# CNC gantry router with vacuum table, 2050 × 3050 mm

**Who needs it and why**
- Sign makers, plastics fabricators and joiners who cut full 2050 × 3050 mm sheets of acrylic, composite, PVC and board.
- Each machine is sold to one customer and built to his order, about 60 a year. He services it himself and expects to replace worn areas singly.

**What it must do**
- Cut anywhere in 2050 × 3050 mm, with 7.5 kW at up to 24,000 rpm and shanks up to 20 mm.
- Travel at 500 mm/s along both sides of the sheet, and 165 mm/s up and down.
- Withstand 400 N sideways at the collet, and carry a 5 kg cutter and dust shoe.
- Cut parts true to 0.3 mm over a full sheet.
- Cut right through a sheet, and resurface its own bed where it cuts.
- Let work 250 mm high pass anywhere on the table.
- Hold sheets and offcuts by vacuum in six separate zones; carry 400 kg, spread.

**What it must fit**
- Floor 4.3 × 3.2 m and ceiling 2.5 m, moving parts included.
- At most 2,000 kg, for a two-tonne forklift.
- 380 V three-phase; separate cabinet and cooler; pump hose of 50 mm bore; customers' M8 clamps.

**Conditions**
- One shift a day in fine dust and chips.
- Electrics to IEC 60204-1, with an emergency stop on either side.

**Cost**
- Material and bought parts under €14,000, without cabinet, pump and cooler.

**Our means**
- An ordinary machine builder's shop for cutting, forming, welding and machining, with outside foundries, plastics moulders, gear cutters, extruders and coaters.

## Design

## What a full sheet asks of the machine

The hardest case is the cutter at the table's edge, low down, pushed sideways with 400 N. That force racks the gantry, twists its beam and lands almost wholly on one side's drive. The other case is speed: I estimate 412 kg moving along the sheet, of which 97 kg also crosses it. At 500 mm/s the whole gantry holds 0.5 × 412 × 0.5² = 52 J.

## Move the gantry, not the sheet

A fixed gantry over a sliding bed would be stiffer. But a 3.29 m table that travels 3.05 m needs 6.3 m of floor, and I have 4.3 m. So the table stands still and the gantry runs on one size 30 profile rail each side, with two blocks 260 mm apart under each upright.

## A frame made straight after welding

A cast bed would damp well. At this length its walls would be about twice my 4 and 5 mm, which would double a base that I put at 940 kg and break the weight limit. Its pattern would also have to be paid for by 60 machines a year. I weld the base from S235 tube: 180 mm square legs, 200 × 120 × 5 mm side beams, and 60 × 100 × 4 mm cross members.

Welding pulls such a frame out of line by more than a rail forgives. Flat bars are therefore welded on wherever a rail or rack will lie. After stress relief their seats and shoulders are milled in one set-up on a portal mill. The dogs that the switches sense are milled in the same set-up.

The base stands on four feet. Its middle legs tie the side beams to the low rails and do not reach the floor. With 2.5 kN over a middle leg, beam and low rail share the bending: 1,250 × 1,380³ / (12 × 210,000 × 10.1 × 10⁶) = 0.13 mm of sag. That is an estimate to be tested.

## The bridge over the work

The beam is a 180 × 280 × 8 mm steel tube. With 400 N at mid-span it bends 400 × 2,394³ / (48 × 210,000 × 39 × 10⁶) = 0.014 mm. With the collet at its lowest, 552 mm under the beam's axis, twist adds about 0.012 mm. Aluminium of the same size would save some 90 kg but give three times as much, and the drives can move the steel.

The two X rails lie on the beam's front, 234 mm apart. The low cutter loads the upper one with 400 × 436 / 234 = 745 N; half the spacing would double that.

Each upright is a box of laser-cut plate. It meets the beam only at a milled head and seat, with four M12 bolts and one dowel. The upright turns about that dowel until its shoe lies along the rail. The cheeks stop 2 mm short of the tube, so that they cannot disturb the joint.

## Pushing both ends at once

Driving one side only would leave the rail blocks to resist 400 N at over 2 m, about 3.3 kN on each end of a 260 mm wheelbase. Both sides are driven.

A 25 mm ball screw 3.4 m long whirls near 290 rpm, which at 10 mm lead is under 50 mm/s. Helical rack and pinion has no such limit. The 30-tooth pinion moves 150 mm a turn.

Servos with planetary gearboxes would do the job, but they cost more. I use closed-loop NEMA 34 steppers of 8.5 N m with a 5:1 toothed belt. On the pinion directly, even the full holding torque gives only 8.5 / 0.0239 = 356 N. Rated at a third of that torque and 90% efficiency, the belt drive gives 2.55 × 5 / 0.0239 = 534 N a side at 500 mm/s. With the cutter at the edge, one side carries 95% of 400 N, or 380 N. The X drive has the same 534 N for itself.

One belt box serves all three places: a milled 6061 housing that shuts out dust. It swings on a pin, and a jack screw sets the mesh to 0.06 mm of backlash. Lid and motor lift off together for a new belt, without losing the mesh.

## The head

Carriage and slide are 30 mm 6061 plates, since the mass of both is moved along and across the sheet. Z needs force and must not fall, so it has a 25 × 10 ball screw and a brake. The screw gives 2.55 × 2π / 0.010 = 1,600 N against 530 N of weight. The weight turns the screw back with 0.84 N m, and the motor's brake holds 4 N m.

Angular-contact bearings at the top take the thrust, while the lower bearing floats. The motor hangs behind the carriage on a 1:1 belt. On top of the screw it would lift the drag chain that stands there by nearly 0.2 m, to about 0.1 m under the ceiling. But the brake holds the slide only through that belt, and if it tears the slide falls. A second brake, on the screw itself, must be added before release; the model lacks it. The spindle is a bought water-cooled unit with an ER32 collet, in a slit clamp that turns about a dowel for tramming.

## A bed that wears in pieces

One large bed plate would have to be replaced for one deep cut. I use 28 routed PVC tiles, 490 × 470 × 25 mm, each with its own port and hose. Bearers leave a tile free over 130 mm at most. Square steel pipes gather the ports into zones of four, six and four tiles on each side, and six ball valves sit at the front.

Three extruded T-slot strips take M8 clamps. They lie 3 mm below the tiles, and that is the depth available for resurfacing. Skimming with the machine itself also cuts the frame's standing errors out of the bed.

## Feeding a spindle that never stands still

The drag chains on X and Z turn at radii of only 72 and 66 mm. A 12 mm spindle cable at 7.5 diameters would need 90. Four screened single cores of 6 mm need 45, and the coolant runs in 8 × 5.5 mm tube chosen for a 40 mm radius. The thin bore asks for a cooler pump that gives about 2 l/min at 2 bar. All leads end at sockets in a closed terminal box, so the cabinet can stand where the customer wants it.

## Building and looking after it

The base is welded, milled, painted and levelled; then come valves, panels, table, rails and racks. Beam and uprights are bolted on trestles and lowered onto the blocks. Belt boxes are built on the bench and jacked into mesh. Carriage, Z axis, spindle and chains follow. A hand pump oils all twelve blocks and the ball nut; the open racks are greased by brush. Two screws free each side panel.

## Against the brief

- **Working area, power, shanks:** met; 2050 × 3050 mm, 7.5 kW at 24,000 rpm, ER32 to 20 mm.
- **Speed:** met by calculation at 1,000 motor rpm; motor torque there is to be tested.
- **400 N at the collet:** drives met, 534 N each against 380 N on one side's drive and 400 N on the X drive. Stiffness of uprights and joints is to be tested.
- **5 kg tool load:** met; it is within the 530 N that Z lifts.
- **0.3 mm accuracy:** to be tested.
- **Through-cutting and resurfacing:** met; on Z's lower stop the collet is 16 mm above the bed, and the cutter stands out 40 mm. Measured from the cutter's axis, rims of 97 mm in front, 143 mm behind and 15 mm at the sides remain. A cutter wider than 30 mm would touch the side trims.
- **250 mm work:** met; the least height is 298 mm, under the uprights' flare at the table's edge.
- **Six zones:** met. Grip on small parts is to be tested.
- **400 kg on the table:** met; a cross member sags about 0.13 mm under its share of 570 N, which stresses it to about 4 N/mm², and S235 yields at 235.
- **Floor and ceiling:** met by the machine without its fence; 3.81 × 2.84 m swept, 2.22 m high.
- **Mass:** met by calculation; my sum of the pieces is about 1,640 kg. That is above the first estimate of 1,450 kg, so the first machine should be weighed. Lifting by a two-tonne forklift isn't shown: from the side, the machine's middle lies about 1.1 m from the forks' heel, and such trucks are usually rated at 0.5 m. The truck's load chart must be checked, or the buyer asked for a larger one.
- **Supply, clamps:** met; 380 V, M8 slots.
- **Pump hose:** met; the rear connector has a 50 mm tail on both ends. The commoner 63 mm spigot outside would be 13 mm too wide for the customer's hose, which would then need a reducer.
- **Dust:** to be tested. The rails have only their blocks' wipers, and the racks are open.
- **IEC 60204-1:** to be tested with the cabinet. Guarding is missed: a stop button is on each upright, but buttons alone keep nobody clear of 412 kg at 500 mm/s. Before release, a fence must be added whose gates stay locked until gantry and spindle stand still, with a stop button outside it on either side; its fit on the 4.3 × 3.2 m floor and its cost have to be worked out. Light barriers are ruled out: the gantry takes 0.5 × 412 / 1,068 = 0.193 s to stop, in which a hand at 2 m/s comes 0.39 m nearer, and only (3.2 − 2.84) / 2 = 0.18 m is free at each side. The model lacks the fence, its locked gates and the stop buttons outside it.
- **Cost:** not costed, so €14,000 isn't shown to be kept; all material and bought parts have to be priced before release. Steppers, one common belt box and welded tube serve it.

Two more hazards stay open. Braking the gantry from full speed with 2 × 534 N takes 52 / 1,068 = 0.049 m, or 49 mm, but only 30 lie between switch and buffer, so the buffers take the last 20 J. If the power fails there, they take up to all 52 J; whether they can is to be tested, and if not, larger buffers must be fitted. And a long cutter meets the table before Z meets its stop, so the controller must limit Z by tool length.

design.py (build123d, millimetres) builds the pieces and their assembly, and ends with product, the parts list, where each made piece names the folder of its shop programs. Its other words: bodies: what moves as one, the first standing still; joins: how the copies of a body hold; joints: a tree, each at 0 in the pose drawn; flexible: thin and springy; stops: copies that meet at the end of a range; loops: pins that close a linkage; couples: gears, screws, belts and cables; cables: drawn only; order: each copy with the way it comes from, and how far; show: about six seconds of the product at work; carries: the load of its use; yearly: how many are made in a year; spec: the ratings, loads, sizes and flows of such a product; drives: what moves each axis; tools: tool points with their payload. Part 1 of 5:

FILE: design.py
"""Moving-gantry CNC router, 2050 x 3050, with a 7.5 kW spindle and a six-zone vacuum table."""

import math
from functools import cache

from build123d import *


# ---------------------------------------------------------------- table
TABLE_Z = 660
TILE_W, TILE_L, TILE_T = 490, 470, 25
SEAM = 0.4  # play of each tile and strip in its place
BANDS, ROWS = 4, 7
STRIP_W, STRIP_H = 40, 22
T_NECK, T_WIDE, T_FLOOR, T_ROOF = 10, 17, 9, 17  # T-slot for M8 clamps
TRIM_W = 20
FIELD_W, FIELD_L, GROOVE_W, GROOVE_DEEP, GROOVE_RIM = 98, 92, 8, 6, 10  # 5 x 5 fields; the grooves take 8 mm gasket cord
PORT_D, PORT_SEAT, PORT_NECK, PORT_L, PORT_PLAY, CEMENT = 70, 10, 44, 50, 0.4, 0.1
TILE_SCREWS = [(sx * 229, sy * 1.5 * FIELD_L) for sx in (-1, 1) for sy in (-1, 1)]  # sunk in line with two grooves
GROOVE_STOP = 14  # those grooves end so far short of the screws, whose holes would let air in
TILE_SINK, SLEEVE, SLEEVE_COLLAR = 13, (5.2, 7), (9.6, 1)  # collared steel sleeves take the screws' force off the PVC
BAND = TILE_W + STRIP_W
BAND_X = [(i - (BANDS - 1) / 2) * BAND for i in range(BANDS)]
ROW_Y = [(j - (ROWS - 1) / 2) * TILE_L for j in range(ROWS)]
STRIP_X = [-BAND, 0, BAND]
TABLE_EDGE, TABLE_L, TABLE_LOW = BAND_X[-1] + TILE_W / 2, ROWS * TILE_L, TABLE_Z - TILE_T
STRIP_SCREW_Z, STRIP_PITCH, STRIP_HEAD_WAY = T_FLOOR / 2, TILE_L / 4, 14  # the heads of its M6 screws pass the lips

# ---------------------------------------------------------------- welded base
FRAME_LOW, RAIL_LOW, FRONT = 22, 82, -1600  # corner legs and feet reach FRAME_LOW; low rails and middle legs end at RAIL_LOW
REAR = (2120, 2050)  # where the right and the left side beam end; the left one reaches as far as its end stop
LEG, LEG_WALL, LEG_OUT, LEG_PITCH = 180, 5, 1098, 1560
SIDE_W, SIDE_H, SIDE_WALL, SIDE_TOP, SIDE_CAP_T = 200, 120, 5, 585, 4
TUBE_WALL, TAPPED_WALL = 4, 5  # the lesser tubes, and those of them that take M5 screws
LOW_RAIL, LOW_CROSS, CROSS = (80, 100), (80, 120), (60, 100)
BEARER_W, EDGE_BEARER_W = 100, 60
TILE_BEARER_W, TILE_BEARER_WALL, TILE_BEARER_X = 30, 2, 70  # two under each band of tiles, either side of its ports
VENT = 7  # in each closed tube, for welding
FOOT_W, FOOT_H, FOOT_TOP, FOOT_MITRE, FOOT_STUD, FOOT_Y = 160, 80, 15, 60, 40, 1520
SOLE, FOOT_NUT_H, STUD_TOP = (144, 70, 20), 8, 62  # the tapped plate in each foot, and its levelling stud
SHEET, PANEL_T, LUG_T = 3, 2, 6
PANEL_BACK, PANEL_FLANGE, PANEL_GAP = 8, 40, 2  # behind the legs' faces; play all round
PANEL_SCREW_IN, PANEL_SCREW_Z, KICK_TOP = 90, 290, 250
SIDE_LUG = (190, 20, 40, 110)  # height and width along the leg, then of the tongue
STUD_LUG, STUD_IN, STUD_Z = 40, 25, (195, 290, 440)  # front and rear panels are held from behind
INNER = LEG_OUT - LEG
SIDE_OUT, SIDE_LOW = INNER + SIDE_W, SIDE_TOP - SIDE_H
LEG_Y = [FRONT + LEG / 2 + k * LEG_PITCH for k in range(3)]
BAY, BAY_Y = LEG_PITCH - LEG, [y + LEG_PITCH / 2 for y in LEG_Y[:2]]
BACK = LEG_Y[2] + LEG / 2
CROSS_Y = [FRONT + CROSS[0] / 2, *(y + TILE_L / 2 for y in ROW_Y[:-1]), BACK - CROSS[0] / 2]
BEARER_H, BEARER_L = TABLE_LOW - SIDE_TOP, BACK - FRONT
FOOT_L = FOOT_TOP + FOOT_H * math.tan(math.radians(FOOT_MITRE))
# lower and upper edge of each panel
SIDE_PANEL = (RAIL_LOW + LOW_RAIL[1] + PANEL_GAP, SIDE_LOW - PANEL_GAP)
VALVE_PANEL = (KICK_TOP, SIDE_TOP - CROSS[1] - PANEL_GAP)
KICK_PLATE = (FRAME_LOW + LOW_CROSS[1] + PANEL_GAP, KICK_TOP - PANEL_GAP)
REAR_PANEL = (KICK_PLATE[0], VALVE_PANEL[1])

# ---------------------------------------------------------------- vacuum
VALVE_X, VALVE_Z = [104 + 126 * k for k in range(6)], 380
VALVE_L, VALVE_THREAD, VALVE_DEEP, VALVE_BORE = 86, 41.91, 18, 32  # G1 1/4
VALVE_NECK, VALVE_STEM, LEVER_L = 45, 60, 112
GAUGE_X, GAUGE_D, GAUGE_THREAD = 822, 84, 13.16  # G1/4
PIPE_W, PIPE_WALL, PIPE_Z, PIPE_END = 60, 2, 330, 50  # the main and the zone pipes are square steel tube
BARB_D, BARB_BORE, BARB_L = 32, 26, 50  # for 32 mm suction hose
TAIL_D, TAIL_BORE, INLET_D, GAUGE_BARB = 50, 44, 63, (4, 6, 30)  # for the pump's 50 mm hose and the gauge's tube
FEED_AT, FEED_SOCKET, HANGER = 140, (50, 23), (50, 6, 180)  # a zone pipe's G1 1/4 socket, behind its middle, and its hanger
MAIN_Z, MAIN_FROM, MAIN_TO, GAUGE_TAP_X = 290, 20, 860, 795
INLET = (-500, 240)
ZONES = [ROW_Y[:2], ROW_Y[2:5], ROW_Y[5:]]  # each on the left and on the right
VALVE_Y = FRONT + PANEL_BACK + PANEL_T + VALVE_NECK

Y_WORK, X_WORK, Z_RANGE = (-480, 2570), (-1370, 680), (-405, 10)
Y_OVERRUN, X_OVERRUN, TRIP = 35, 25, 5  # from each end of the working area to the buffers, and to where the switches trip
Y_RANGE, X_RANGE = (Y_WORK[0] - Y_OVERRUN, Y_WORK[1] + Y_OVERRUN), (X_WORK[0] - X_OVERRUN, X_WORK[1] + X_OVERRUN)
CARRIAGE_X = -sum(X_RANGE) / 2
# profile rails to ISO 12090: width, height, waist, hole pitch, screw, sink; block: height, gap, width, length, steel length, hole pitch, thread depth
GUIDE = {
    25: dict(w=23, h=22, waist=16.6, pitch=60, screw=6, sink=9, top=40, gap=5.5, wide=48, long=84, steel=58, holes=35, deep=8),
    30: dict(w=28, h=26, waist=20.5, pitch=80, screw=8, sink=12, top=45, gap=6, wide=60, long=97.4, steel=70, holes=40, deep=10),
}
# Seats of rails and racks are welded on in one length, and milled in line after welding and stress relief
# The bar's width and thickness as sawn, the seat's height, and the width of its shoulder
Y_PAD, X_PAD, RACK_PAD, RISER, SHOULDER_H = (40, 15, 12, 10), (30, 12, 8, 5), (30, 15, 10, 12), (20, 50, 45, 5), 3
FACING = 6  # milled off shoe and upright head after welding
# end stops, which unscrew so that the blocks slide off: side, height, the buffer's height, screw, the screws' spacing each way; buffers: diameter, length, stud
Y_STOP, X_STOP, STOP_SCREW_IN = (40, 70, 59, 8, 12), (30, 63, 47, 6, 9), 10
Y_BUFFER, X_BUFFER = (40, 30, 23), (30, 20, 20)
DOG_L, DOG_T, DOG_OUT = 50, 15, 25  # a switch meets one at each end of its axis
DOG_STOCK = 5  # milled off the faces that the switches pass, in line with the rails' seats
SWITCH_L, SWITCH_GAP = 60, 2  # M12 x 1 barrel
Y_RAIL_X, Y_RAIL_Z, Y_RAIL_L = 1100, SIDE_TOP + Y_PAD[2], 3520  # the rails run on past the table, so that the spindle reaches its rear
SHOE_Y, SHOE_L, SHOE_BLOCKS, STRIKER = -820, 370, (-130, 130), (8, 20)  # a striker on each end of the shoe meets the buffer
Y_RAIL_MID = SHOE_Y + sum(Y_RANGE) / 2
Y_STOP_SPAN = Y_RANGE[1] - Y_RANGE[0] + SHOE_L + 2 * Y_BUFFER[1]

# helical rack and pinion: 150 mm a turn
MODULE, PINION_TEETH, RACK_PITCH, PRESSURE_ANGLE, BACKLASH = 1.5, 30, 5, 20, 0.06
HELIX = math.degrees(math.acos(math.pi * MODULE / RACK_PITCH))
PINION_R = PINION_TEETH * RACK_PITCH / (2 * math.pi)
RACK, RACK_HOLE_PITCH, RACK_HOLE_BACK, RACK_SINK = 20, 125, 8, 7
RACK_HOLE = MODULE - RACK + RACK_HOLE_BACK  # from the pitch line
Y_RACK_L, Y_RACK_MID, Y_PITCH_Z = 3375, 115, 514.5
X_RACK_L, X_PITCH_Y = 2500, -786.5

# ---------------------------------------------------------------- gantry
BEAM_FRONT, BEAM_D, BEAM_LOW, BEAM_H, BEAM_WALL, BEAM_END = -815, 180, 1088, 280, 8, 1267
BEAM_Y, BEAM_BACK, BEAM_TOP = BEAM_FRONT + BEAM_D / 2, BEAM_FRONT + BEAM_D, BEAM_LOW + BEAM_H
CHEEK_T, KNEE_T, SHOE_T, DRIVE_T, BRACE_T, HEAD_PLATE_T, NUT_PLATE_T = 8, 5, 14, 12, 20, 14, 20
COLUMN_IN, COLUMN_LOW, KNEE_X, KNEE_Z = 1132, 470, 940, (905, 1015)
COLUMN_ROOM = BEAM_D - 2 * CHEEK_T
SHOE_Z = Y_RAIL_Z + GUIDE[30]["top"]
SHOE_TOP, SHOE_IN, DRIVE_FRONT = SHOE_Z + SHOE_T, Y_RAIL_X - GUIDE[30]["wide"] / 2, -1150
DRIVE_IN = COLUMN_IN + BRACE_T
DRIVE_OUT = DRIVE_IN + DRIVE_T
BRACE_L, BRACE_TIP, BRACE_TOP = 190, 30, 960
GUARD_W, GUARD_L, GUARD_LOW, GUARD_TOP = 65, 145, 480, 705
DRIVE_CHIN = [(-800, COLUMN_LOW), (-850, 392), (-985, 392)]  # the plate's edge round the belt box
JOINT_X, JOINT_L, JOINT_W = 1197, 134, 150  # bolted joint of upright and beam
JOINT_BOLTS = [(sx * 46, sy * 56) for sx in (-1, 1) for sy in (-1, 1)]
JOINT_DOWEL_AT, JOINT_DOWEL = (0, -62), 10  # one a side: the upright turns about it until its shoe lies along the rail
SEAT_T, SEAT_STOCK, JOINT_GAP = 8, 10, 2  # the beam's milled seats drop between the cheeks, which stay clear of the tube
DOWEL_TIGHT, DOWEL_FREE = {6: 5.98, 10: 9.98}, {6: 6.02, 10: 10.02}  # reamers for m6 pins
CABLE_WAY, CABLE_EXIT = 90, (60, -700)
RIB_X, RIB_T, RIB_SNIP = 1110, 5, 12
COVER_BAR, COVER_BAR_Z, COVER_SCREW_Y = 20, (560, 900, 1320), 55
RIGHT_GLANDS, LEFT_GLANDS, COVER_GLAND = [(1215, 590), (1215, 545)], [(1200, 880)], (0, 940)  # M16 x 1.5, in the rear cheeks and the left cover
STOP_BUTTON, OILER_Z, OILER_HOLES = (50, 1010), 740, 60  # on the left cover
RIGHT_STOP_BUTTON, BUTTON_RECESS = (1200, 1010), (40, 4)  # in the right rear cheek, spot-faced for a 22 mm button to IEC 60947-5-1
Y_PINION_Y, Y_SWITCH = -920, (-835, 562)
Y_EARTH, X_EARTH = (-720, 595), (100, 1680)  # earth screws in the left upright and behind the carriage plate
Y_OIL_BLOCK, X_OIL_BLOCK, Y_OIL_WAY, OIL_WAY = (-760, 630), (82, 1590), (-775, 580), 14  # the oil distributors beside them, and the holes for their tubes
X_RAIL_Z, X_RAIL_L, X_PAD_L = (1112, 1346), 2376, 2400
X_RAIL_Y = BEAM_FRONT - X_PAD[2]

# ---------------------------------------------------------------- belt box, the same on X and Y; z runs out from the face that it is screwed to
BELT_PITCH, BELT_W, BELT_BACK, BELT_LAND = 5, 15, 1.17, 0.57  # HTD 5M
BELT_TOOTH = [(0.58, 1.94), (1.07, 1.6), (1.43, 0.97), (1.7, 0)]
SMALL_TEETH, LARGE_TEETH, BOX_BELT_TEETH, BOX_CENTRES = 18, 90, 110, 126.82
HUB_L, FLANGE_T, PULLEY_FACE = 8, 1.5, 17
BOX_R, BOX_END_R, BOX_WALL, BOX_FLOOR, BOX_H, LID_T = 93, 65, 16, 12, 42, 15
BEARING = (17, 35, 10)  # 6003
JOURNAL, BEARING_SEAT, LID_SEAT = BEARING[0] + 0.01, BEARING[1], BEARING[1] + 0.02  # k5, H7 so that the shaft goes in by hand, and G7 so that the lid lifts off
SHIM = 0.5  # chosen at assembly: it sets a pinion shaft's end play, and makes the cap clamp the thrust bearings
BEARING_RELIEF, PINION_WAY, PULLEY_WAY, BOX_DOWEL = 30, 62, 40, 6
BELT_Z = 31
PINION_W, PINION_Z, PINION_BORE, SHAFT_D, WASHER = 20, -35, 15, 20, (24, 4)
PULLEY_SEAT = SHAFT_D - 0.02
PINION_KEY, PULLEY_KEY = (5, 16, 3), (6, 20, 3.5)  # DIN 6885 A: side, length, depth in the shaft
PULLEY_KEY_Z = 25
RACK_Z = PINION_Z - 1
BOX_RIM = {a: ((BOX_R - BOX_WALL / 2) * math.cos(math.radians(a)), (BOX_R - BOX_WALL / 2) * math.sin(math.radians(a))) for a in range(90, 271, 15)}
BOX_SCREWS, BOX_DOWELS = [BOX_RIM[a] for a in (90, 150, 210, 270)], [BOX_RIM[a] for a in (120, 240)]
# The box swings on a pivot pin. A jack screw on its flank sets the mesh, and stays locked against it.
BOX_PIVOTS, PIVOT_L = [BOX_RIM[a] for a in (225, 135)], 60
JACK_L, JACK_W, JACK_GAP, JACK_ALONG, JACK_HOLES, JACK_SCREW_L = 48, 20, 4, 30, 16, 35
LID_SCREWS = [(BOX_WALL / 2 - BOX_R, 0), *((BOX_CENTRES + (BOX_END_R - BOX_WALL / 2) * math.sqrt(0.5), s * (BOX_END_R - BOX_WALL / 2) * math.sqrt(0.5)) for s in (-1, 1))]
# NEMA 34 flange
MOTOR_SIDE, MOTOR_L, MOTOR_HOLES, MOTOR_PILOT, MOTOR_SHAFT, MOTOR_SHAFT_L, MOTOR_FLANGE = 86, 118, 69.6, 73, 14, 37, 9
ENCODER_L, BRAKE_L = 28, 40
MOTOR_SCREWS = [(sx * MOTOR_HOLES / 2, sy * MOTOR_HOLES / 2) for sx in (-1, 1) for sy in (-1, 1)]

# ---------------------------------------------------------------- carriage; x from its middle
PLATE_W, PLATE_T, PLATE_LOW, PLATE_TOP, CHANNEL_W, CHANNEL_DEEP = 240, 30, 1078, 1700, 76, 14  # it reaches down to the lower X rail
PLATE_BACK = X_RAIL_Y - GUIDE[25]["top"]
PLATE_FRONT = PLATE_BACK - PLATE_T
X_BLOCK_X, Z_RAIL_X, Z_RAIL_L, Z_RAIL_MID, Z_BLOCK_Z = 76, 80, 620, 1388, (1525, 1645)
SADDLE_T, SADDLE_R = 45, 12
X_STOP_SPAN = X_RANGE[1] - X_RANGE[0] + PLATE_W + 2 * (SADDLE_T + X_BUFFER[1])
SADDLE_BACK, SADDLE_TOP, SADDLE_STEP = -750, 1578, BEAM_TOP + RISER[2] + RACK + 2
SADDLE = [(-950, 1335), (-848, 1335), (-848, SADDLE_STEP), (SADDLE_BACK, SADDLE_STEP), (SADDLE_BACK, SADDLE_TOP), (-892, SADDLE_TOP), (-892, 1480), (-950, 1480)]
SADDLE_POCKET = ((-815, 1510), 90, 105, 35)  # middle, length, height, depth
SADDLE_BOLT_Z, DECK_SCREW_Y, DECK_SCREW_X = (1390, 1540), (-825, -775), 52
DECK_TOP = BEAM_TOP + RISER[2] - RACK_Z
DECK_BACK, X_SWITCH, X_OIL_WAY = -630, (-95, -826), (X_OIL_BLOCK[0], -850)
ARM_SCREW_X, ARM_SCREW_Z = (132, 153), 1485
SLIDE_W, SLIDE_T, SLIDE_LOW, SLIDE_TOP = 236, 30, 1365, 1810
SLIDE_BACK = PLATE_FRONT - GUIDE[25]["top"]
SLIDE_FRONT = SLIDE_BACK - SLIDE_T
# ball screw 25 x 10 with DIN 69051 flange nut, and its bearings
SCREW_D, SCREW_LEAD, SCREW_BACK = 25, 10, 27
NUT_D, NUT_L, NUT_FLANGE, NUT_FLANGE_T, NUT_FLAT, NUT_CIRCLE = 40, 85, 62, 12, 48, 51
NUT_SEAT = NUT_D + 0.05
NUT_SCREWS = [(NUT_CIRCLE / 2 * math.cos(math.radians(a)), NUT_CIRCLE / 2 * math.sin(math.radians(a))) for a in (0, 45, 135, 180, 225, 315)]
SCREW_Y = SLIDE_BACK + SCREW_BACK
RING = (26, 38, 12)  # buffer rings on the screw
NUT_TOP = PLATE_TOP - RING[2] - Z_RANGE[1]
BLOCK_W, BLOCK_D, NUT_BLOCK_H, FOOT_BLOCK_H = 70, 52, 60, 25
NUT_BLOCK_SCREWS, FOOT_BLOCK_SCREW = [(sx * 28, z) for sx in (-1, 1) for z in (-32, -50)], 26
FOOT_BLOCK_TOP = NUT_TOP - NUT_L + Z_RANGE[0] - RING[2]
FOOT_LIP, FOOT_LIP_BORE, FOOT_FLOAT = 3, 28, 2  # the lip that carries the lower buffer ring, and the bearing's room under it
HEAD_W, HEAD_H, HEAD_SCREW_X = 200, 30, (-90, -52, 52, 90)
HEAD_TOP = PLATE_TOP + HEAD_H
THRUST = (17, 40, 12)  # 7203 B, two of them
THRUST_RELIEF, LOCK_NUT = 33, (24, 10)
CAP_W, CAP_D, CAP_T, CAP_SCREWS = 72, 48, 5, [(sx * 29, sy * 16) for sx in (-1, 1) for sy in (-1, 1)]
Z_SWITCH, Z_DOG, Z_DOG_HOLES = (-918, 1390), (12, 22, 22), 5.5  # in the left saddle; a steel dog at each end of the slide
SWITCH_RECESS = (36, 8)  # keeps the saddle's metal away from the nose of that non-flush switch
Z_TEETH, Z_BELT_TEETH = 24, 64  # the Z motor hangs behind the plate; what follows is measured from the screw's axis
Z_CENTRES = (Z_BELT_TEETH - Z_TEETH) * BELT_PITCH / 2
MOTOR_PLATE_W, MOTOR_PLATE_T, MOTOR_PLATE_L, MOTOR_PLATE_SCREWS = 164, 8, 162, [(sx * 70, y) for sx in (-1, 1) for y in (11, 31)]
Z_SLACKEN, Z_TIGHTEN = 8, 3  # the motor plate slides forward until the belt passes the flanges, and back to tighten it
Z_PULLEY_Z = HEAD_TOP + LOCK_NUT[1] + 1
POSTS, POST_L = [(sx * 28, y) for sx in (-1, 1) for y in (50, 152)], 65
SHELF_W, SHELF_FRONT, SHELF_BACK, SHELF_TONGUE = 380, -886, -685, -930
SHELF_TOP = HEAD_TOP + MOTOR_PLATE_T + POST_L + SHEET
SHELF_WINDOW, SHELF_TONGUE_LEFT = (74, 32), 100
BELT_GUARD, BELT_GUARD_WALL, BELT_GUARD_Y = (80, 160), 2, 55

# ---------------------------------------------------------------- spindle
SPINDLE_D, SPINDLE_LOW, SPINDLE_TOP, SPINDLE_OUT = 180, 1228, 1540, 105
NOSE_D, NOSE_LOW, COLLET_Z = 120, 1150, 1081
COLLET, COLLET_NUT, COLLET_THREAD, COLLET_TAPER = (33, 40), (50, 23), 40, 8  # ER32 to ISO 15488, nut M40 x 1.5
CUTTER_D, CUTTER_OUT, CUTTER_IN = 12, 40, 40
SPINDLE_Y = SLIDE_FRONT - SPINDLE_OUT
CLAMP_D, CLAMP_LOW, CLAMP_H, CLAMP_FOOT, CLAMP_PLAY, CLAMP_FILLET = 220, 1372, 90, 30, 0.06, 12
CLAMP_LUG, CLAMP_SLIT, PINCH_X, CLAMP_SCREW_Z = (138, 44), 3, 126, (22, 68)
CLAMP_SCREW_X, CLAMP_PIVOT, CLAMP_PIVOT_IN = 100, 6, 8  # it is trammed about a dowel; with Z down, a key reaches its screws from behind
CLAMP_GROOVES, CLAMP_GROOVE, CLAMP_GROOVE_ARC, CLAMP_GROOVE_RUN = (22, 45, 68), (3, 2), (215, 370), 25  # heights; width, depth; angles; run-out radius
HOSE_ENDS, PLUG_AT, FITTING_H = [(-50, -30), (-50, 25)], (70, 10), 16
OIL_BLOCK, OIL_BLOCK_HOLES, OIL_WAYS = (-45, 1720), 30, [(-22, 1593), (22, 1593), (0, NUT_TOP - NUT_FLANGE_T / 2)]

# ---------------------------------------------------------------- drag chains
LINK, KNUCKLE, LINK_H, LINK_WINDOW, LINK_PLATE, LINK_PLAY = 122, 30, 44, (78, 36), 4.5, 0.3
PIN_D, PIN_HEAD, Y_LINK = 20, 34, 100
LINK_TURN = 116  # the joints of the X and Z chains stop just past what their loops need
CORE_D, CORES, COOLANT_TUBE = 6, ("spindle U", "spindle V", "spindle W", "spindle earth"), (8, 5.5)  # single cores and thin tubes, which bear those loops
CORE_SLEEVE, TUBE_SLEEVE = 16, 14  # over them, from the Z chain to the spindle
PEG_D, PEG_R, PEG_H, PEG_PLAY = 7, 20, 2.5, 0.2  # pegs between the plates stop each joint straight, and at its full turn
ANCHOR_L, ANCHOR_SCREWS, CHAIN_FOOT_SCREW, END_SCREWS, CHAIN_FLOOR = 70, [(-50, -25), (-50, 25)], 38, (40, 82), 6
X_LOOP, Y_LOOP, Z_LOOP, X_CHAIN_Y, Z_CHAIN_X, Y_CHAIN_X = 144, 250, 132, -676, 85, -1223
TROUGH_W, TROUGH_H, TROUGH_FROM = 104, 27, 150  # inside; it keeps the X chain off the pinion
TRAY_Z, TRAY_W, TRAY_Y, TRAY_SIDES = 80, 185, (-1430, 1000), (75, 35)  # the Y chain lies on the left side
TRAY_SCREW_Z, TRAY_SCREW_PITCH = RAIL_LOW + LOW_RAIL[1] / 2, 500
UNION_Y, UNION_Z = (560, 610), 19  # the coolant enters by the tray's outer wall, well away from the sockets
ARM_T = 6  # chain arms
Y_ARM_W, Y_ARM_SCREWS = 80, [(sy * 25, z) for sy in (-1, 1) for z in (488, 518)]
# fixed pin; the way to the bend and across it; width of the loop; pitch and full turn of a link; free links, and those in the bend;
# where the last pin lies along the first run; its axis' sense; the bodies at both ends
CHAINS = {
    "Y": dict(start=(Y_CHAIN_X, 400, TRAY_Z + KNUCKLE), run=(0, -1, 0), across=(0, 0, 1), loop=Y_LOOP, pitch=Y_LINK, turn=55, links=22, bent=4, reach=1225, sense=-1, ends=("base", "gantry")),
    "X": dict(start=(233, X_CHAIN_Y, BEAM_TOP + SHEET + KNUCKLE), run=(1, 0, 0), across=(0, 0, 1), loop=X_LOOP, pitch=LINK, turn=LINK_TURN, links=12, bent=2, reach=299, sense=1, ends=("gantry", "carriage")),
    "Z": dict(start=(CARRIAGE_X + Z_CHAIN_X, SLIDE_FRONT - KNUCKLE + Z_LOOP, SHELF_TOP + ANCHOR_L), run=(0, 0, 1), across=(0, -1, 0), loop=Z_LOOP, pitch=LINK, turn=LINK_TURN, links=7, bent=2, reach=-179, sense=1, ends=("carriage", "slide")),
}

# ---------------------------------------------------------------- terminal box, shut to IP54, at the tray's rear end; z runs out from its socket plate
TERMINAL, TERMINAL_WALL, TERMINAL_Z, TERMINAL_RIM = (160, 100, 140), 3, 60, 5
SOCKET_T, TERMINAL_FLANGE_T, GASKET_T, TERMINAL_WINDOW = 5, 6, 2, (124, 80)
SOCKETS, SOCKET_CUT, SOCKET_HOLES = [(-12, 24), (-12, -24)], (82, 35), (103, 32)  # size 16 B connectors
TERMINAL_EARTH, TERMINAL_SCREWS = (54, 0), [(sx * 70, sy * 38) for sx in (-1, 1) for sy in (-1, 1)]
TERMINAL_GLANDS, TERMINAL_GLAND = [(-32, 0), (32, 0)], (40, 10, 50, 35, 30)  # M40 x 1.5: thread and its length, flats, height, bore

# metric screws: pitch, clearance hole, counterbore; head diameter and key of ISO 4762
THREAD = {4: 0.7, 5: 0.8, 6: 1, 8: 1.25, 10: 1.5, 12: 1.75, 16: 2}
CLEAR = {4: 4.5, 5: 5.5, 6: 6.6, 8: 9, 12: 13.5, 16: 17.5}
SINK = {4: 8, 5: 10, 6: 11, 8: 14}
CAP_HEAD = {4: (7, 3), 5: (8.5, 4), 6: (10, 5), 8: (13, 6), 12: (18, 10)}
SHOE_WASHER, WAVE_WASHER, SQUARE_NUT = (8.4, 16, 1.6), (5.3, 10, 0.5), (8, 4)  # ISO 7089 M8, DIN 137 M5, DIN 557 M5

X, Y, Z = Vector(1, 0, 0), Vector(0, 1, 0), Vector(0, 0, 1)
UP, DOWN = (Align.CENTER, Align.CENTER, Align.MIN), (Align.CENTER, Align.CENTER, Align.MAX)
SIDES = (1, -1)  # right, left


# ================================================================ features that many pieces share
def on(origin, z, x=None):
    """A place whose z axis, and x axis if it matters, point the given ways."""
    return Location(Plane(origin, x_dir=x, z_dir=z))


def level(points, z=0):
    return [Pos(x, y, z) for x, y in points]


def row(length, pitch, end=8):
    """Holes at a pitch, even about the middle of a length."""
    count = int((length - 2 * end) // pitch) + 1
    return [(k - (count - 1) / 2) * pitch for k in range(count)]


def square(pitch, x=0, y=0):
    return [(x + sx * pitch / 2, y + sy * pitch / 2) for sx in (-1, 1) for sy in (-1, 1)]


def drilled(d, depth, places):
    with Locations(*places):
        Cylinder(d / 2, depth, align=DOWN, mode=Mode.SUBTRACT)


def blind_tapped(d, depth, places):
    drilled(d, depth, places)
    drilled(d - THREAD[d], depth + 3 * THREAD[d], places)


def counterbored(d, through, sink, places):
    drilled(CLEAR[d], through, places)
    drilled(SINK[d], sink, places)


def countersunk(d, through, places):
    """For ISO 10642 heads."""
    drilled(CLEAR[d], through, places)
    with Locations(*places):
        Cone(CLEAR[d] / 2, 1.12 * d, 1.12 * d - CLEAR[d] / 2, align=DOWN, mode=Mode.SUBTRACT)


def seat(d, depth, place, lead=0.5):
    """A bore with its lead-in."""
    drilled(d, depth, [place])
    with Locations(place):
        Cone(d / 2, d / 2 + lead, lead, align=DOWN, mode=Mode.SUBTRACT)


def block(x, y, z, mode=Mode.ADD):
    """A box between two values on each axis."""
    with Locations((sum(x) / 2, sum(y) / 2, sum(z) / 2)):
        Box(abs(x[1] - x[0]), abs(y[1] - y[0]), abs(z[1] - z[0]), mode=mode)


def outline(points, radius=0, plane=Plane.XY):
    area = sum(a[0] * b[1] - b[0] * a[1] for a, b in zip(points, [*points[1:], points[0]]))
    with BuildSketch(plane) as sketch:
        Polygon(*(points if area > 0 else points[::-1]), align=None)
        if radius:
            fillet(sketch.vertices(), radius)
    return sketch.sketch


def turned(points, mode=Mode.ADD):
    """Revolves (radius, z) points about z."""
    revolve(outline(points, plane=Plane.XZ), Axis.Z, mode=mode)


def hexagon(flats, z, height, mode=Mode.ADD):
    with BuildSketch(Plane.XY.offset(z)) as sketch:
        RegularPolygon(flats / 2, 6, major_radius=False)
    extrude(sketch.sketch, height, mode=mode)


def tube_corner(wall):
    return 1.5 * wall


def tube_section(w, h, wall, plane):
    with BuildSketch(plane) as sketch:
        RectangleRounded(w, h, tube_corner(wall))
        RectangleRounded(w - 2 * wall, h - 2 * wall, tube_corner(wall) - wall, mode=Mode.SUBTRACT)
    return sketch.sketch


def tube(w, h, wall, length):
    """Box section along x, lying on z = 0."""
    extrude(tube_section(w, h, wall, Plane.YZ.shift_origin((0, 0, h / 2))), length / 2, both=True)


def folded(points, t, y):
    """Sheet bent at a radius of t. One face follows the (x, z) points, the metal lies to their left, and it runs between two values of y."""
    near = [Vector(*p) for p in points]
    ways = [(b - a).normalized() for a, b in zip(near, near[1:])]
    lefts = [Vector(-w.Y, w.X) for w in (ways[0], *ways, ways[-1])]
    far = [p + (a + b) * (t / (1 + a.dot(b))) for p, a, b in zip(near, lefts, lefts[1:])]
    with BuildSketch(Plane.XZ.offset(-max(y))) as section:
        Polygon(*near, *far[::-1], align=None)
        for p, q, a, b in zip(near[1:], far[1:], ways, ways[1:]):
            outer, inner = (p, q) if a.cross(b).Z > 0 else (q, p)
            fillet(section.vertices().sort_by_distance(outer)[0], 2 * t)
            fillet(section.vertices().sort_by_distance(inner)[0], t)
    extrude(section.sketch, abs(y[1] - y[0]), dir=-Y)


# ================================================================ base
def standing_tube(side, high):
    with BuildPart() as leg:
        extrude(tube_section(side, side, LEG_WALL, Plane.XY), high)
    return leg.part


def make_corner_leg():
    return standing_tube(LEG, SIDE_LOW - FRAME_LOW)


def make_middle_leg():
    return standing_tube(LEG, SIDE_LOW - RAIL_LOW)


def make_foot_backer():
    """A rear foot stands half before its leg; this carries it on under the low rail."""
    return standing_tube(LOW_RAIL[0], RAIL_LOW - FRAME_LOW)


def side_beam(rear):
    with BuildPart() as beam:
        tube(SIDE_W, SIDE_H, SIDE_WALL, rear - FRONT - 2 * SIDE_CAP_T)
        drilled(VENT, SIDE_WALL, [on((0, 0, 0), -Z)])
    return beam.part


def make_right_beam():
    return side_beam(REAR[0])


def make_left_beam():
    return side_beam(REAR[1])


def make_side_cap():
    with BuildPart() as cap:
        with BuildSketch():
            RectangleRounded(SIDE_W, SIDE_H, tube_corner(SIDE_WALL))
        extrude(amount=SIDE_CAP_T)
    return cap.part


def make_low_rail():
    """On the left its tapped holes look outward and take the chain tray and the earth screw."""
    with BuildPart() as rail:
        tube(*LOW_RAIL, TAPPED_WALL, BAY)
        drilled(5, TAPPED_WALL, [on((x, LOW_RAIL[0] / 2, TRAY_SCREW_Z - RAIL_LOW), Y) for x in row(BAY, TRAY_SCREW_PITCH)])
    return rail.part


def cross_tube(size):
    with BuildPart() as cross:
        tube(*size, TUBE_WALL, 2 * INNER)
        drilled(VENT, TUBE_WALL, [on((0, 0, 0), -Z)])
    return cross.part


def make_low_cross():
    return cross_tube(LOW_CROSS)


def make_cross_member():
    return cross_tube(CROSS)


BEARER_MID = (FRONT + BACK) / 2
TILE_SCREW_Y = [y + dy for y in ROW_Y for _, dy in TILE_SCREWS[:2]]
STRIP_SCREW_Y = row(TABLE_L, STRIP_PITCH)
TILE_SCREW_IN = TILE_W / 2 - TILE_SCREWS[-1][0]
EDGE_BEARER_X = TABLE_EDGE + TRIM_W - EDGE_BEARER_W / 2


def make_bearer():
    with BuildPart() as bearer:
        tube(BEARER_W, BEARER_H, TAPPED_WALL, BEARER_L)
        drilled(5, TAPPED_WALL, level([(y - BEARER_MID, s * (STRIP_W / 2 + TILE_SCREW_IN)) for y in TILE_SCREW_Y for s in SIDES], BEARER_H))
        drilled(6, TAPPED_WALL, level([(y - BEARER_MID, 0) for y in STRIP_SCREW_Y], BEARER_H))
    return bearer.part


def make_tile_bearer():
    with BuildPart() as bearer:
        tube(TILE_BEARER_W, BEARER_H, TILE_BEARER_WALL, BEARER_L)
    return bearer.part


def make_edge_bearer():
    """Even about its middle, so that it serves both sides; +y is the table's side."""
    with BuildPart() as bearer:
        tube(EDGE_BEARER_W, BEARER_H, TAPPED_WALL, -2 * FRONT)
        drilled(5, TAPPED_WALL, level([(y, TRIM_W + TILE_SCREW_IN - EDGE_BEARER_W / 2) for y in TILE_SCREW_Y], BEARER_H))
        drilled(4, TAPPED_WALL, level([(y, (TRIM_W - EDGE_BEARER_W) / 2) for y in ROW_Y], BEARER_H))
    return bearer.part


def make_foot():
    with BuildPart() as foot:
        extrude(tube_section(FOOT_W, FOOT_H, LEG_WALL, Plane.YZ.shift_origin((0, 0, FOOT_H / 2))), FOOT_L + 1)
        split(bisect_by=Plane((FOOT_L, 0, 0), z_dir=(FOOT_H, 0, FOOT_L - FOOT_TOP)), keep=Keep.BOTTOM)
        drilled(CLEAR[16], LEG_WALL, [on((FOOT_STUD, 0, 0), -Z)])
    return foot.part


def make_foot_sole():
    """Welded between the foot's side walls, it takes the levelling stud's force."""
    with BuildPart() as sole:
        Box(*SOLE, align=UP)
        drilled(16, SOLE[2], [Pos(0, 0, SOLE[2])])
    return sole.part


def make_foot_cap():
    with BuildPart() as cap:
        with BuildSketch():
            RectangleRounded(math.hypot(FOOT_H, FOOT_L - FOOT_TOP), FOOT_W, tube_corner(LEG_WALL))
        extrude(amount=SHEET)
    return cap.part


def pad_middle(size, edge):
    """How far a pad's middle lies from its row of holes."""
    return size[0] / 2 - size[3] - edge


def pad(size, length, edge, screw, pitch):
    """Flat bar that is welded on, then milled and tapped in the weldment. What it holds lies against a shoulder at y = -edge."""
    w, _, t, shoulder = size
    holes = level([(x, 0) for x in row(length, pitch)], t)
    with BuildPart() as bar:
        with Locations((0, pad_middle(size, edge))):
            Box(length, w, t, align=UP)
        block((-length / 2, length / 2), (-edge - shoulder, -edge), (t, t + SHOULDER_H))
        if t > 3 * screw:
            blind_tapped(screw, 2 * screw, holes)
        else:
            drilled(screw, t, holes)
    return bar.part


def rail_pad(size, length, guide):
    return pad(size, length, GUIDE[guide]["w"] / 2, GUIDE[guide]["screw"], GUIDE[guide]["pitch"])


def make_y_rail_pad():
    return rail_pad(Y_PAD, Y_RAIL_L, 30)


def make_y_rack_pad():
    return pad(RACK_PAD, Y_RACK_L, RACK_HOLE_BACK, 6, RACK_HOLE_PITCH)


def stop_screws(stop):
    return [(STOP_SCREW_IN, s * stop[4]) for s in SIDES]


def stop_pad(stop, size):
    """It lies below z = 0, and ends with its stop."""
    side, _, _, screw, _ = stop
    with BuildPart() as bar:
        block((-STOP_SCREW_IN, side), (-side / 2, side / 2), (-size[2], 0))
        drilled(screw, size[2], level(stop_screws(stop)))
    return bar.part


def make_stop_pad():
    return stop_pad(Y_STOP, Y_PAD)


def end_stop(stop, stud):
    """It stands on z = 0; the buffer screws into its face at x = 0."""
    side, high, buffer_z, screw, _ = stop
    with BuildPart() as bar:
        block((0, side), (-side / 2, side / 2), (0, high))
        drilled(CLEAR[screw], high, level(stop_screws(stop), high))
        blind_tapped(8, stud + 2, [on((0, 0, buffer_z), -X)])
    return bar.part


def make_end_stop():
    return end_stop(Y_STOP, Y_BUFFER[2])


def make_home_dog():
    with BuildPart() as dog:
        Box(DOG_L, DOG_T, DOG_OUT, align=UP)
    return dog.part


def panel_fold(span):
    return [(span[0], PANEL_FLANGE), (span[0], 0), (span[1], 0), (span[1], PANEL_FLANGE)]


PANEL_SCREWS = [(PANEL_SCREW_Z, s * (BAY / 2 - PANEL_SCREW_IN)) for s in SIDES]
STUD_HOLE = 5


def panel_studs(span):
    return [(z, s * (INNER - STUD_IN)) for z in STUD_Z for s in SIDES if span[0] < z < span[1]]


def panel(width, span, holes):
    """Sheet between two legs, stiffened by a flange above and below. x is the height above the floor, +z points inward."""
    with BuildPart() as sheet:
        folded(panel_fold(span), PANEL_T, (PANEL_GAP - width / 2, width / 2 - PANEL_GAP))
        for d, places in holes:
            drilled(d, PANEL_T, level(places, PANEL_T))
    return sheet.part


def make_side_panel():
    """Two screws free it from outside, and open the way to hoses and pipes."""
    return panel(BAY, SIDE_PANEL, [(CLEAR[6], PANEL_SCREWS)])


def make_valve_panel():
    return panel(2 * INNER, VALVE_PANEL, [(STUD_HOLE, panel_studs(VALVE_PANEL)), (22.5, [(VALVE_Z, x) for x in VALVE_X]), (13.5, [(VALVE_Z, GAUGE_X)])])


def make_kick_plate():
    return panel(2 * INNER, KICK_PLATE, [(STUD_HOLE, panel_studs(KICK_PLATE))])


def make_rear_panel():
    return panel(2 * INNER, REAR_PANEL, [(STUD_HOLE, panel_studs(REAR_PANEL)), (INLET_D + 1, [(INLET[1], -INLET[0])])])


def make_side_lug():
    """Its thread is the origin; the edge on the leg lies toward +y."""
    high, wide, tongue, reach = SIDE_LUG
    half = [(high / 2, 0), (high / 2, wide), (tongue / 2, wide), (tongue / 2, reach)]
    with BuildPart() as lug:
        extrude(outline([(x, PANEL_SCREW_IN - y) for x, y in half + [(-x, y) for x, y in half[::-1]]], 3), LUG_T, dir=Z)
        drilled(6, LUG_T, [Pos(0, 0, LUG_T)])
    return lug.part


def make_stud_lug():
    with BuildPart() as lug:
        block((-STUD_LUG / 2, STUD_LUG / 2), (STUD_IN - STUD_LUG, STUD_IN), (0, LUG_T))
        drilled(CLEAR[5], LUG_T, [Pos(0, 0, LUG_T)])
    return lug.part


TRAY_FOLD = [(-TRAY_W, TRAY_SIDES[1]), (-TRAY_W, -SHEET), (0, -SHEET), (0, TRAY_SIDES[0])]
TRAY_SCREWS = [on((-SHEET, y, TRAY_SCREW_Z - TRAY_Z), -X) for bay in BAY_Y for dy in row(BAY, TRAY_SCREW_PITCH) if (y := bay + dy) < TRAY_Y[1]]
UNION_PLACES = [on((-TRAY_W, y, UNION_Z), -X, Y) for y in UNION_Y]
TRAY_BOLTS = [(Y_CHAIN_X + LEG_OUT + w, CHAINS["Y"]["start"][1] - u) for u, w in ANCHOR_SCREWS]
SOCKET_CORNERS = [(sx * SOCKET_HOLES[0] / 2, sy * SOCKET_HOLES[1] / 2) for sx in SIDES for sy in SIDES]
SOCKET_SCREWS = [(x + u, y + v) for x, y in SOCKETS for u, v in SOCKET_CORNERS]


def make_chain_tray():
    with BuildPart() as tray:
        folded(TRAY_FOLD, SHEET, TRAY_Y)
        drilled(CLEAR[5], SHEET, TRAY_SCREWS)
        drilled(CLEAR[5], SHEET, level(TRAY_BOLTS))
        drilled(16.5, SHEET, UNION_PLACES)
    return tray.part


def terminal_plate(t, standing=False, window=False):
    """An end of the terminal box, below z = 0. Two of them reach down to the tray, and hold the box off its floor."""
    w, h = TERMINAL[0] / 2 + TERMINAL_RIM, TERMINAL[1] / 2 + TERMINAL_RIM
    with BuildSketch() as sketch:
        add(outline([(-w, h), (w, h), (w, -TERMINAL_Z if standing else -h), (-w, -TERMINAL_Z if standing else -h)], 3))
        if window:
            RectangleRounded(*TERMINAL_WINDOW, 6, mode=Mode.SUBTRACT)
    extrude(sketch.sketch, t, dir=-Z)


def make_socket_plate():
    with BuildPart() as plate:
        terminal_plate(SOCKET_T, standing=True)
        with Locations(*SOCKETS):
            Box(*SOCKET_CUT, SOCKET_T, align=DOWN, mode=Mode.SUBTRACT)
        drilled(4, SOCKET_T, level(SOCKET_SCREWS))
        drilled(5, SOCKET_T, level([TERMINAL_EARTH]))
    return plate.part


def make_terminal_box():
    with BuildPart() as box:
        extrude(tube_section(*TERMINAL[:2], TERMINAL_WALL, Plane.XY), -TERMINAL[2])
    return box.part


def make_terminal_flange():
    with BuildPart() as flange:
        terminal_plate(TERMINAL_FLANGE_T, standing=True, window=True)
        drilled(5, TERMINAL_FLANGE_T, level(TERMINAL_SCREWS))
    return flange.part


def make_terminal_gasket():
    with BuildPart() as gasket:
        terminal_plate(GASKET_T, window=True)
        drilled(CLEAR[5], GASKET_T, level(TERMINAL_SCREWS))
    return gasket.part


def make_gland_plate():
    with BuildPart() as plate:
        terminal_plate(SHEET)
        drilled(CLEAR[5], SHEET, level(TERMINAL_SCREWS))
        drilled(TERMINAL_GLAND[0] + 0.5, SHEET, level(TERMINAL_GLANDS))
    return plate.part


# ================================================================ table and vacuum pipes
# each groove from end to end of its centre line; the last two lead to the port
GROOVES = [
    *(((k * FIELD_W, GROOVE_RIM - TILE_L / 2), (k * FIELD_W, TILE_L / 2 - GROOVE_RIM)) for k in (-1.5, -0.5, 0.5, 1.5)),
    *(((GROOVE_RIM - TILE_W / 2, k * FIELD_L), (TILE_W / 2 - GROOVE_RIM, k * FIELD_L)) for k in (-0.5, 0.5)),
    *(((GROOVE_STOP - x, y), (x - GROOVE_STOP, y)) for x, y in TILE_SCREWS[2:]),
    ((-FIELD_W / 2, 0), (FIELD_W / 2, 0)),
    ((0, -FIELD_L / 2), (0, FIELD_L / 2)),
]
TILE_BORES = [(SINK[5], TILE_SINK), (SLEEVE[1] + 0.4, TILE_T)]


def make_tile():
    with BuildPart() as tile:
        Box(TILE_W - SEAM, TILE_L - SEAM, TILE_T, align=DOWN)
        with BuildSketch():
            for a, b in GROOVES:
                SlotCenterPoint((Vector(*a) + Vector(*b)) / 2, b, GROOVE_W)
        extrude(amount=-GROOVE_DEEP, mode=Mode.SUBTRACT)
        drilled(PORT_D, PORT_SEAT, [Pos()])
        drilled(PORT_NECK, TILE_T, [Pos()])
        for d, depth in TILE_BORES:
            drilled(d, depth, level(TILE_SCREWS))
    return tile.part


PORT_FLANGE, PORT_NECK_L = PORT_SEAT - GROOVE_DEEP, TILE_T - PORT_SEAT


def make_port():
    """The underside of its flange lies on z = 0; a hose is clipped to its spigot, so that the tile can be changed."""
    flange, neck, spigot = (PORT_D - PORT_PLAY) / 2, (PORT_NECK - CEMENT) / 2, BARB_D / 2
    with BuildPart() as port:
        turned([(BARB_BORE / 2, PORT_FLANGE), (flange, PORT_FLANGE), (flange, 0), (neck, 0), (neck, 1 - PORT_NECK_L), (neck - 1, -PORT_NECK_L),
                (spigot, -PORT_NECK_L), (spigot, 4 - PORT_L), (spigot - 1, -PORT_L), (BARB_BORE / 2, -PORT_L)])
    return port.part


STRIP_HALF = [((STRIP_W - SEAM) / 2, 0), ((STRIP_W - SEAM) / 2, STRIP_H), (T_NECK / 2, STRIP_H), (T_NECK / 2, T_ROOF), (T_WIDE / 2, T_ROOF), (T_WIDE / 2, T_FLOOR)]
STRIP_SECTION = STRIP_HALF + [(-y, z) for y, z in STRIP_HALF[::-1]]


def make_slot_strip():
    with BuildPart() as strip:
        extrude(outline(STRIP_SECTION, plane=Plane.YZ), TABLE_L / 2, both=True)
        drilled(STRIP_HEAD_WAY, STRIP_H - T_ROOF, level([(y, 0) for y in STRIP_SCREW_Y], STRIP_H))
        countersunk(6, T_FLOOR, level([(y, 0) for y in STRIP_SCREW_Y], T_FLOOR))
        blind_tapped(4, 12, [on((-TABLE_L / 2, 0, STRIP_SCREW_Z), -X)])
    return strip.part

def make_side_trim():
    with BuildPart() as trim:
        Box(TABLE_L, TRIM_W, TILE_T, align=UP)
        countersunk(4, TILE_T, level([(y, 0) for y in ROW_Y], TILE_T))
        blind_tapped(4, 12, [on((-TABLE_L / 2, 0, STRIP_SCREW_Z), -X)])
    return trim.part


FRONT_TRIM_SCREWS = [on((x, -TRIM_W / 2, STRIP_SCREW_Z), -Y) for x in (-TABLE_EDGE - TRIM_W / 2, *STRIP_X, TABLE_EDGE + TRIM_W / 2)]


def make_front_trim():
    with BuildPart() as trim:
        Box(2 * (TABLE_EDGE + TRIM_W), TRIM_W, STRIP_H, align=UP)
        countersunk(4, TRIM_W, FRONT_TRIM_SCREWS)
    return trim.part


def pipe(length, branches):
    """Square tube about the x axis, drilled for what is welded on: (diameter, place)."""
    with BuildPart() as run:
        extrude(tube_section(PIPE_W, PIPE_W, PIPE_WALL, Plane.YZ), length / 2, both=True)
        for d, at in branches:
            drilled(d, PIPE_WALL, [at])
    return run.part


def zone_pipe_length(rows):
    return rows[-1] - rows[0] + 2 * PIPE_END


def zone_barbs(rows):
    return [on((y - (rows[0] + rows[-1]) / 2, s * PIPE_W / 2, 0), Y * s) for y in rows for s in SIDES]


FEED = Pos(FEED_AT, 0, PIPE_W / 2)


def zone_pipe(rows):
    return pipe(zone_pipe_length(rows), [(VALVE_BORE, FEED), *((BARB_BORE, at) for at in zone_barbs(rows))])


def make_end_zone_pipe():
    return zone_pipe(ZONES[0])


def make_middle_zone_pipe():
    return zone_pipe(ZONES[1])


def make_pipe_hanger():
    with BuildPart() as hanger:
        Box(*HANGER, align=DOWN)
    return hanger.part


MAIN_MID = (MAIN_FROM + MAIN_TO) / 2
MAIN_NIPPLES, MAIN_TAP = level([(x - MAIN_MID, 0) for x in VALVE_X], PIPE_W / 2), Pos(GAUGE_TAP_X - MAIN_MID, 0, PIPE_W / 2)


def make_vacuum_main():
    return pipe(MAIN_TO - MAIN_FROM, [(GAUGE_BARB[0], MAIN_TAP), *((VALVE_BORE, at) for at in MAIN_NIPPLES)])


def pipe_cap(bore=0):
    with BuildPart() as cap:
        with BuildSketch():
            RectangleRounded(PIPE_W, PIPE_W, tube_corner(PIPE_WALL))
            if bore:
                Circle(bore / 2, mode=Mode.SUBTRACT)
        extrude(amount=PIPE_WALL)
    return cap.part


def make_pipe_cap():
    return pipe_cap()


def make_outlet_cap():
    return pipe_cap(TAIL_BORE)


# ================================================================ gantry
def make_x_rail_pad():
    return rail_pad(X_PAD, X_PAD_L, 25)


def make_x_stop_pad():
    return stop_pad(X_STOP, X_PAD)


def make_x_end_stop():
    return end_stop(X_STOP, X_BUFFER[2])


def make_rack_riser():
    return pad(RISER, X_RACK_L, RACK_HOLE_BACK, 6, RACK_HOLE_PITCH)


X_ANCHOR_HOLES = [(CHAINS["X"]["start"][0] + u, X_CHAIN_Y + w) for u, w in ANCHOR_SCREWS]
TROUGH_FOLD = [(-TROUGH_W / 2 - SHEET, TROUGH_H), (-TROUGH_W / 2 - SHEET, -SHEET), (TROUGH_W / 2 + SHEET, -SHEET), (TROUGH_W / 2 + SHEET, TROUGH_H)]


def make_chain_trough():
    """y is the machine's x."""
    with BuildPart() as trough:
        folded(TROUGH_FOLD, SHEET, (TROUGH_FROM, BEAM_END))
        drilled(CLEAR[5], SHEET, level([(y - X_CHAIN_Y, x) for x, y in X_ANCHOR_HOLES]))
    return trough.part


def make_beam():
    joints = [on((s * JOINT_X, 0, 0), -Z, X) for s in SIDES]
    with BuildPart() as beam:
        tube(BEAM_D, BEAM_H, BEAM_WALL, 2 * BEAM_END)
        drilled(CLEAR[12], BEAM_WALL, [at * p for at in joints for p in level(JOINT_BOLTS)])
        drilled(CABLE_WAY, BEAM_WALL, [*joints, Pos(CABLE_EXIT[0], CABLE_EXIT[1] - BEAM_Y, BEAM_H)])
        drilled(5, BEAM_WALL, level([(x, y - BEAM_Y) for x, y in X_ANCHOR_HOLES], BEAM_H))
    return beam.part


def make_beam_rib():
    with BuildPart() as rib:
        with BuildSketch() as sketch:
            Rectangle(BEAM_D - 2 * BEAM_WALL - 0.6, BEAM_H - 2 * BEAM_WALL)
            chamfer(sketch.vertices(), RIB_SNIP)
            Circle(CABLE_WAY / 2 + 10, mode=Mode.SUBTRACT)
        extrude(amount=RIB_T)
    return rib.part


def make_nut_plate():
    with BuildPart() as plate:
        Box(JOINT_L, JOINT_W, NUT_PLATE_T, align=UP)
        drilled(CABLE_WAY, NUT_PLATE_T, [Pos(0, 0, NUT_PLATE_T)])
        drilled(12, NUT_PLATE_T, level(JOINT_BOLTS, NUT_PLATE_T))
    return plate.part


def make_beam_seat():
    """Its milled face lies on z = 0, and the beam below."""
    with BuildPart() as plate:
        Box(JOINT_L, JOINT_W, SEAT_T, align=DOWN)
        drilled(CABLE_WAY, SEAT_T, [Pos()])
        drilled(CLEAR[12], SEAT_T, level(JOINT_BOLTS))
        seat(DOWEL_FREE[JOINT_DOWEL], SEAT_T, Pos(JOINT_DOWEL_AT[0], -JOINT_DOWEL_AT[1]), 1)
    return plate.part


def make_upright_head():
    with BuildPart() as plate:
        Box(JOINT_L, COLUMN_ROOM, HEAD_PLATE_T, align=DOWN)
        drilled(CABLE_WAY, HEAD_PLATE_T, [Pos()])
        drilled(CLEAR[12], HEAD_PLATE_T, level(JOINT_BOLTS))
        drilled(DOWEL_TIGHT[JOINT_DOWEL], HEAD_PLATE_T, level([JOINT_DOWEL_AT]))
    return plate.part


KNEE_FOLD = [(KNEE_X, BEAM_LOW - JOINT_GAP), (KNEE_X, KNEE_Z[1]), (COLUMN_IN, KNEE_Z[0]), (COLUMN_IN, SHOE_TOP)]


def cheek(holes, recesses=()):
    with BuildPart() as plate:
        extrude(outline([*KNEE_FOLD, (DRIVE_OUT, SHOE_TOP), (DRIVE_OUT, COLUMN_LOW), (BEAM_END, COLUMN_LOW), (BEAM_END, BEAM_LOW - JOINT_GAP)]), CHEEK_T / 2, both=True)
        for d, places in holes:
            drilled(d, CHEEK_T, level(places, CHEEK_T / 2))
        if recesses:
            drilled(*BUTTON_RECESS, [on((x, y, -CHEEK_T / 2), -Z) for x, y in recesses])
    return plate.part


def make_front_cheek():
    return cheek([])


def make_right_rear_cheek():
    return cheek([(16, RIGHT_GLANDS), (22.5, [RIGHT_STOP_BUTTON])], recesses=[RIGHT_STOP_BUTTON])


def make_left_rear_cheek():
    return cheek([(16, LEFT_GLANDS)])


def make_knee():
    with BuildPart() as knee:
        folded(KNEE_FOLD, KNEE_T, (-COLUMN_ROOM / 2, COLUMN_ROOM / 2))
    return knee.part


def make_brace():
    with BuildPart() as brace:
        extrude(outline([(0, 0), (0, BRACE_TOP - SHOE_TOP), (-BRACE_TIP, BRACE_TOP - SHOE_TOP), (-BRACE_L, 0)]), BRACE_T / 2, both=True)
    return brace.part


SHOE_SCREWS = [p for y in SHOE_BLOCKS for p in square(GUIDE[30]["holes"], 0, y)]


def make_shoe():
    """x = 0 lies over the rail; its milled underside is z = 0."""
    with BuildPart() as shoe:
        block((SHOE_IN - Y_RAIL_X, DRIVE_IN - Y_RAIL_X), (-SHOE_L / 2, SHOE_L / 2), (0, SHOE_T))
        drilled(CLEAR[8], SHOE_T, level(SHOE_SCREWS, SHOE_T))
    return shoe.part


def make_striker():
    with BuildPart() as striker:
        block((SHOE_IN - Y_RAIL_X, COLUMN_IN - Y_RAIL_X), (-STRIKER[0] / 2, STRIKER[0] / 2), (0, STRIKER[1]))
    return striker.part


Y_PINION_Z = Y_PITCH_Z - PINION_R
X_PINION_Y = X_PITCH_Y + PINION_R
BOX_SLANT = 135  # of each belt box on its plate
BOX_FLANK = math.degrees(math.acos((BOX_R - BOX_END_R) / BOX_CENTRES))  # the way its flanks look
Y_ARM_PIN = -sum(END_SCREWS) / 2
Y_ARM_Y = CHAINS["Y"]["start"][1] - CHAINS["Y"]["reach"] - Y_ARM_PIN
JACK_SCREWS = [(JACK_GAP + JACK_W / 2, s * JACK_HOLES) for s in SIDES]


def jack_place(flank):
    """On a box's flank, with +x away from it."""
    return Rot(0, 0, flank * BOX_FLANK) * Pos(BOX_R, -flank * JACK_ALONG)


def oil_block_screws(x, y):
    return [(x + s * OIL_BLOCK_HOLES, y) for s in SIDES]


def box_mount(x, y, t, z, flank):
    """The way for the pinion, the pivot's hole, and the threads that hold a belt box and its jack."""
    at = Pos(x, y, z) * Rot(0, 0, BOX_SLANT)
    drilled(PINION_WAY, t, [at])
    drilled(DOWEL_TIGHT[BOX_DOWEL], t, [at * Pos(BOX_PIVOTS[0])])
    drilled(6, t, [at * p for p in level(BOX_SCREWS)] + [at * jack_place(flank) * p for p in level(JACK_SCREWS)])


def make_drive_plate():
    """Drawn in y and z of the machine."""
    step, top = DRIVE_FRONT + GUARD_L, GUARD_TOP
    with BuildPart() as plate:
        extrude(outline([(DRIVE_FRONT, GUARD_LOW), (DRIVE_FRONT, top), (step, top), (step + top - SHOE_TOP, SHOE_TOP), (BEAM_BACK, SHOE_TOP), (BEAM_BACK, COLUMN_LOW), *DRIVE_CHIN]), DRIVE_T / 2, both=True)
        box_mount(Y_PINION_Y, Y_PINION_Z, DRIVE_T, DRIVE_T / 2, 1)
        drilled(12, DRIVE_T, level([Y_SWITCH], DRIVE_T / 2))  # M12 x 1
        drilled(6, DRIVE_T, level([(Y_ARM_Y + y, z) for y, z in Y_ARM_SCREWS], DRIVE_T / 2))
        drilled(5, DRIVE_T, level([Y_EARTH, *oil_block_screws(*Y_OIL_BLOCK)], DRIVE_T / 2))
        drilled(OIL_WAY, DRIVE_T, level([Y_OIL_WAY], DRIVE_T / 2))
    return plate.part


GUARD_FOLD = [(GUARD_L, 0), (0, 0), (0, GUARD_LOW - GUARD_TOP)]


def make_drive_guard():
    with BuildPart() as guard:
        folded(GUARD_FOLD, SHEET, (-GUARD_W / 2, GUARD_W / 2))
    return guard.part


def make_cover_bar():
    with BuildPart() as bar:
        Box(COLUMN_ROOM, COVER_BAR, COVER_BAR, align=DOWN)
        blind_tapped(4, 12, level([(s * COVER_SCREW_Y, 0) for s in SIDES]))
    return bar.part


COVER_SCREWS = [(s * COVER_SCREW_Y, z) for z in COVER_BAR_Z for s in SIDES]
OILER_SCREWS = [(0, OILER_Z + s * OILER_HOLES) for s in SIDES]


def end_cover(fittings):
    with BuildPart() as cover:
        with BuildSketch():
            with Locations((0, (COLUMN_LOW + BEAM_TOP) / 2)):
                RectangleRounded(BEAM_D, BEAM_TOP - COLUMN_LOW, 4)
        extrude(amount=SHEET)
        countersunk(4, SHEET, level(COVER_SCREWS, SHEET))
        for d, places in fittings:
            drilled(d, SHEET, level(places, SHEET))
    return cover.part


def make_right_cover():
    return end_cover([])


def make_left_cover():
    return end_cover([(22.5, [STOP_BUTTON]), (16.5, [COVER_GLAND]), (CLEAR[5], OILER_SCREWS), (VENT, [(0, OILER_Z)])])


Y_ARM_TOP = TRAY_Z + Y_LOOP
Y_ARM_FOLD = [(0, Y_ARM_SCREWS[-1][1] + 15), (0, Y_ARM_TOP - ARM_T), (100, Y_ARM_TOP - ARM_T)]
Y_ARM_PLACES = [on((ARM_T, y, z), X) for y, z in Y_ARM_SCREWS]
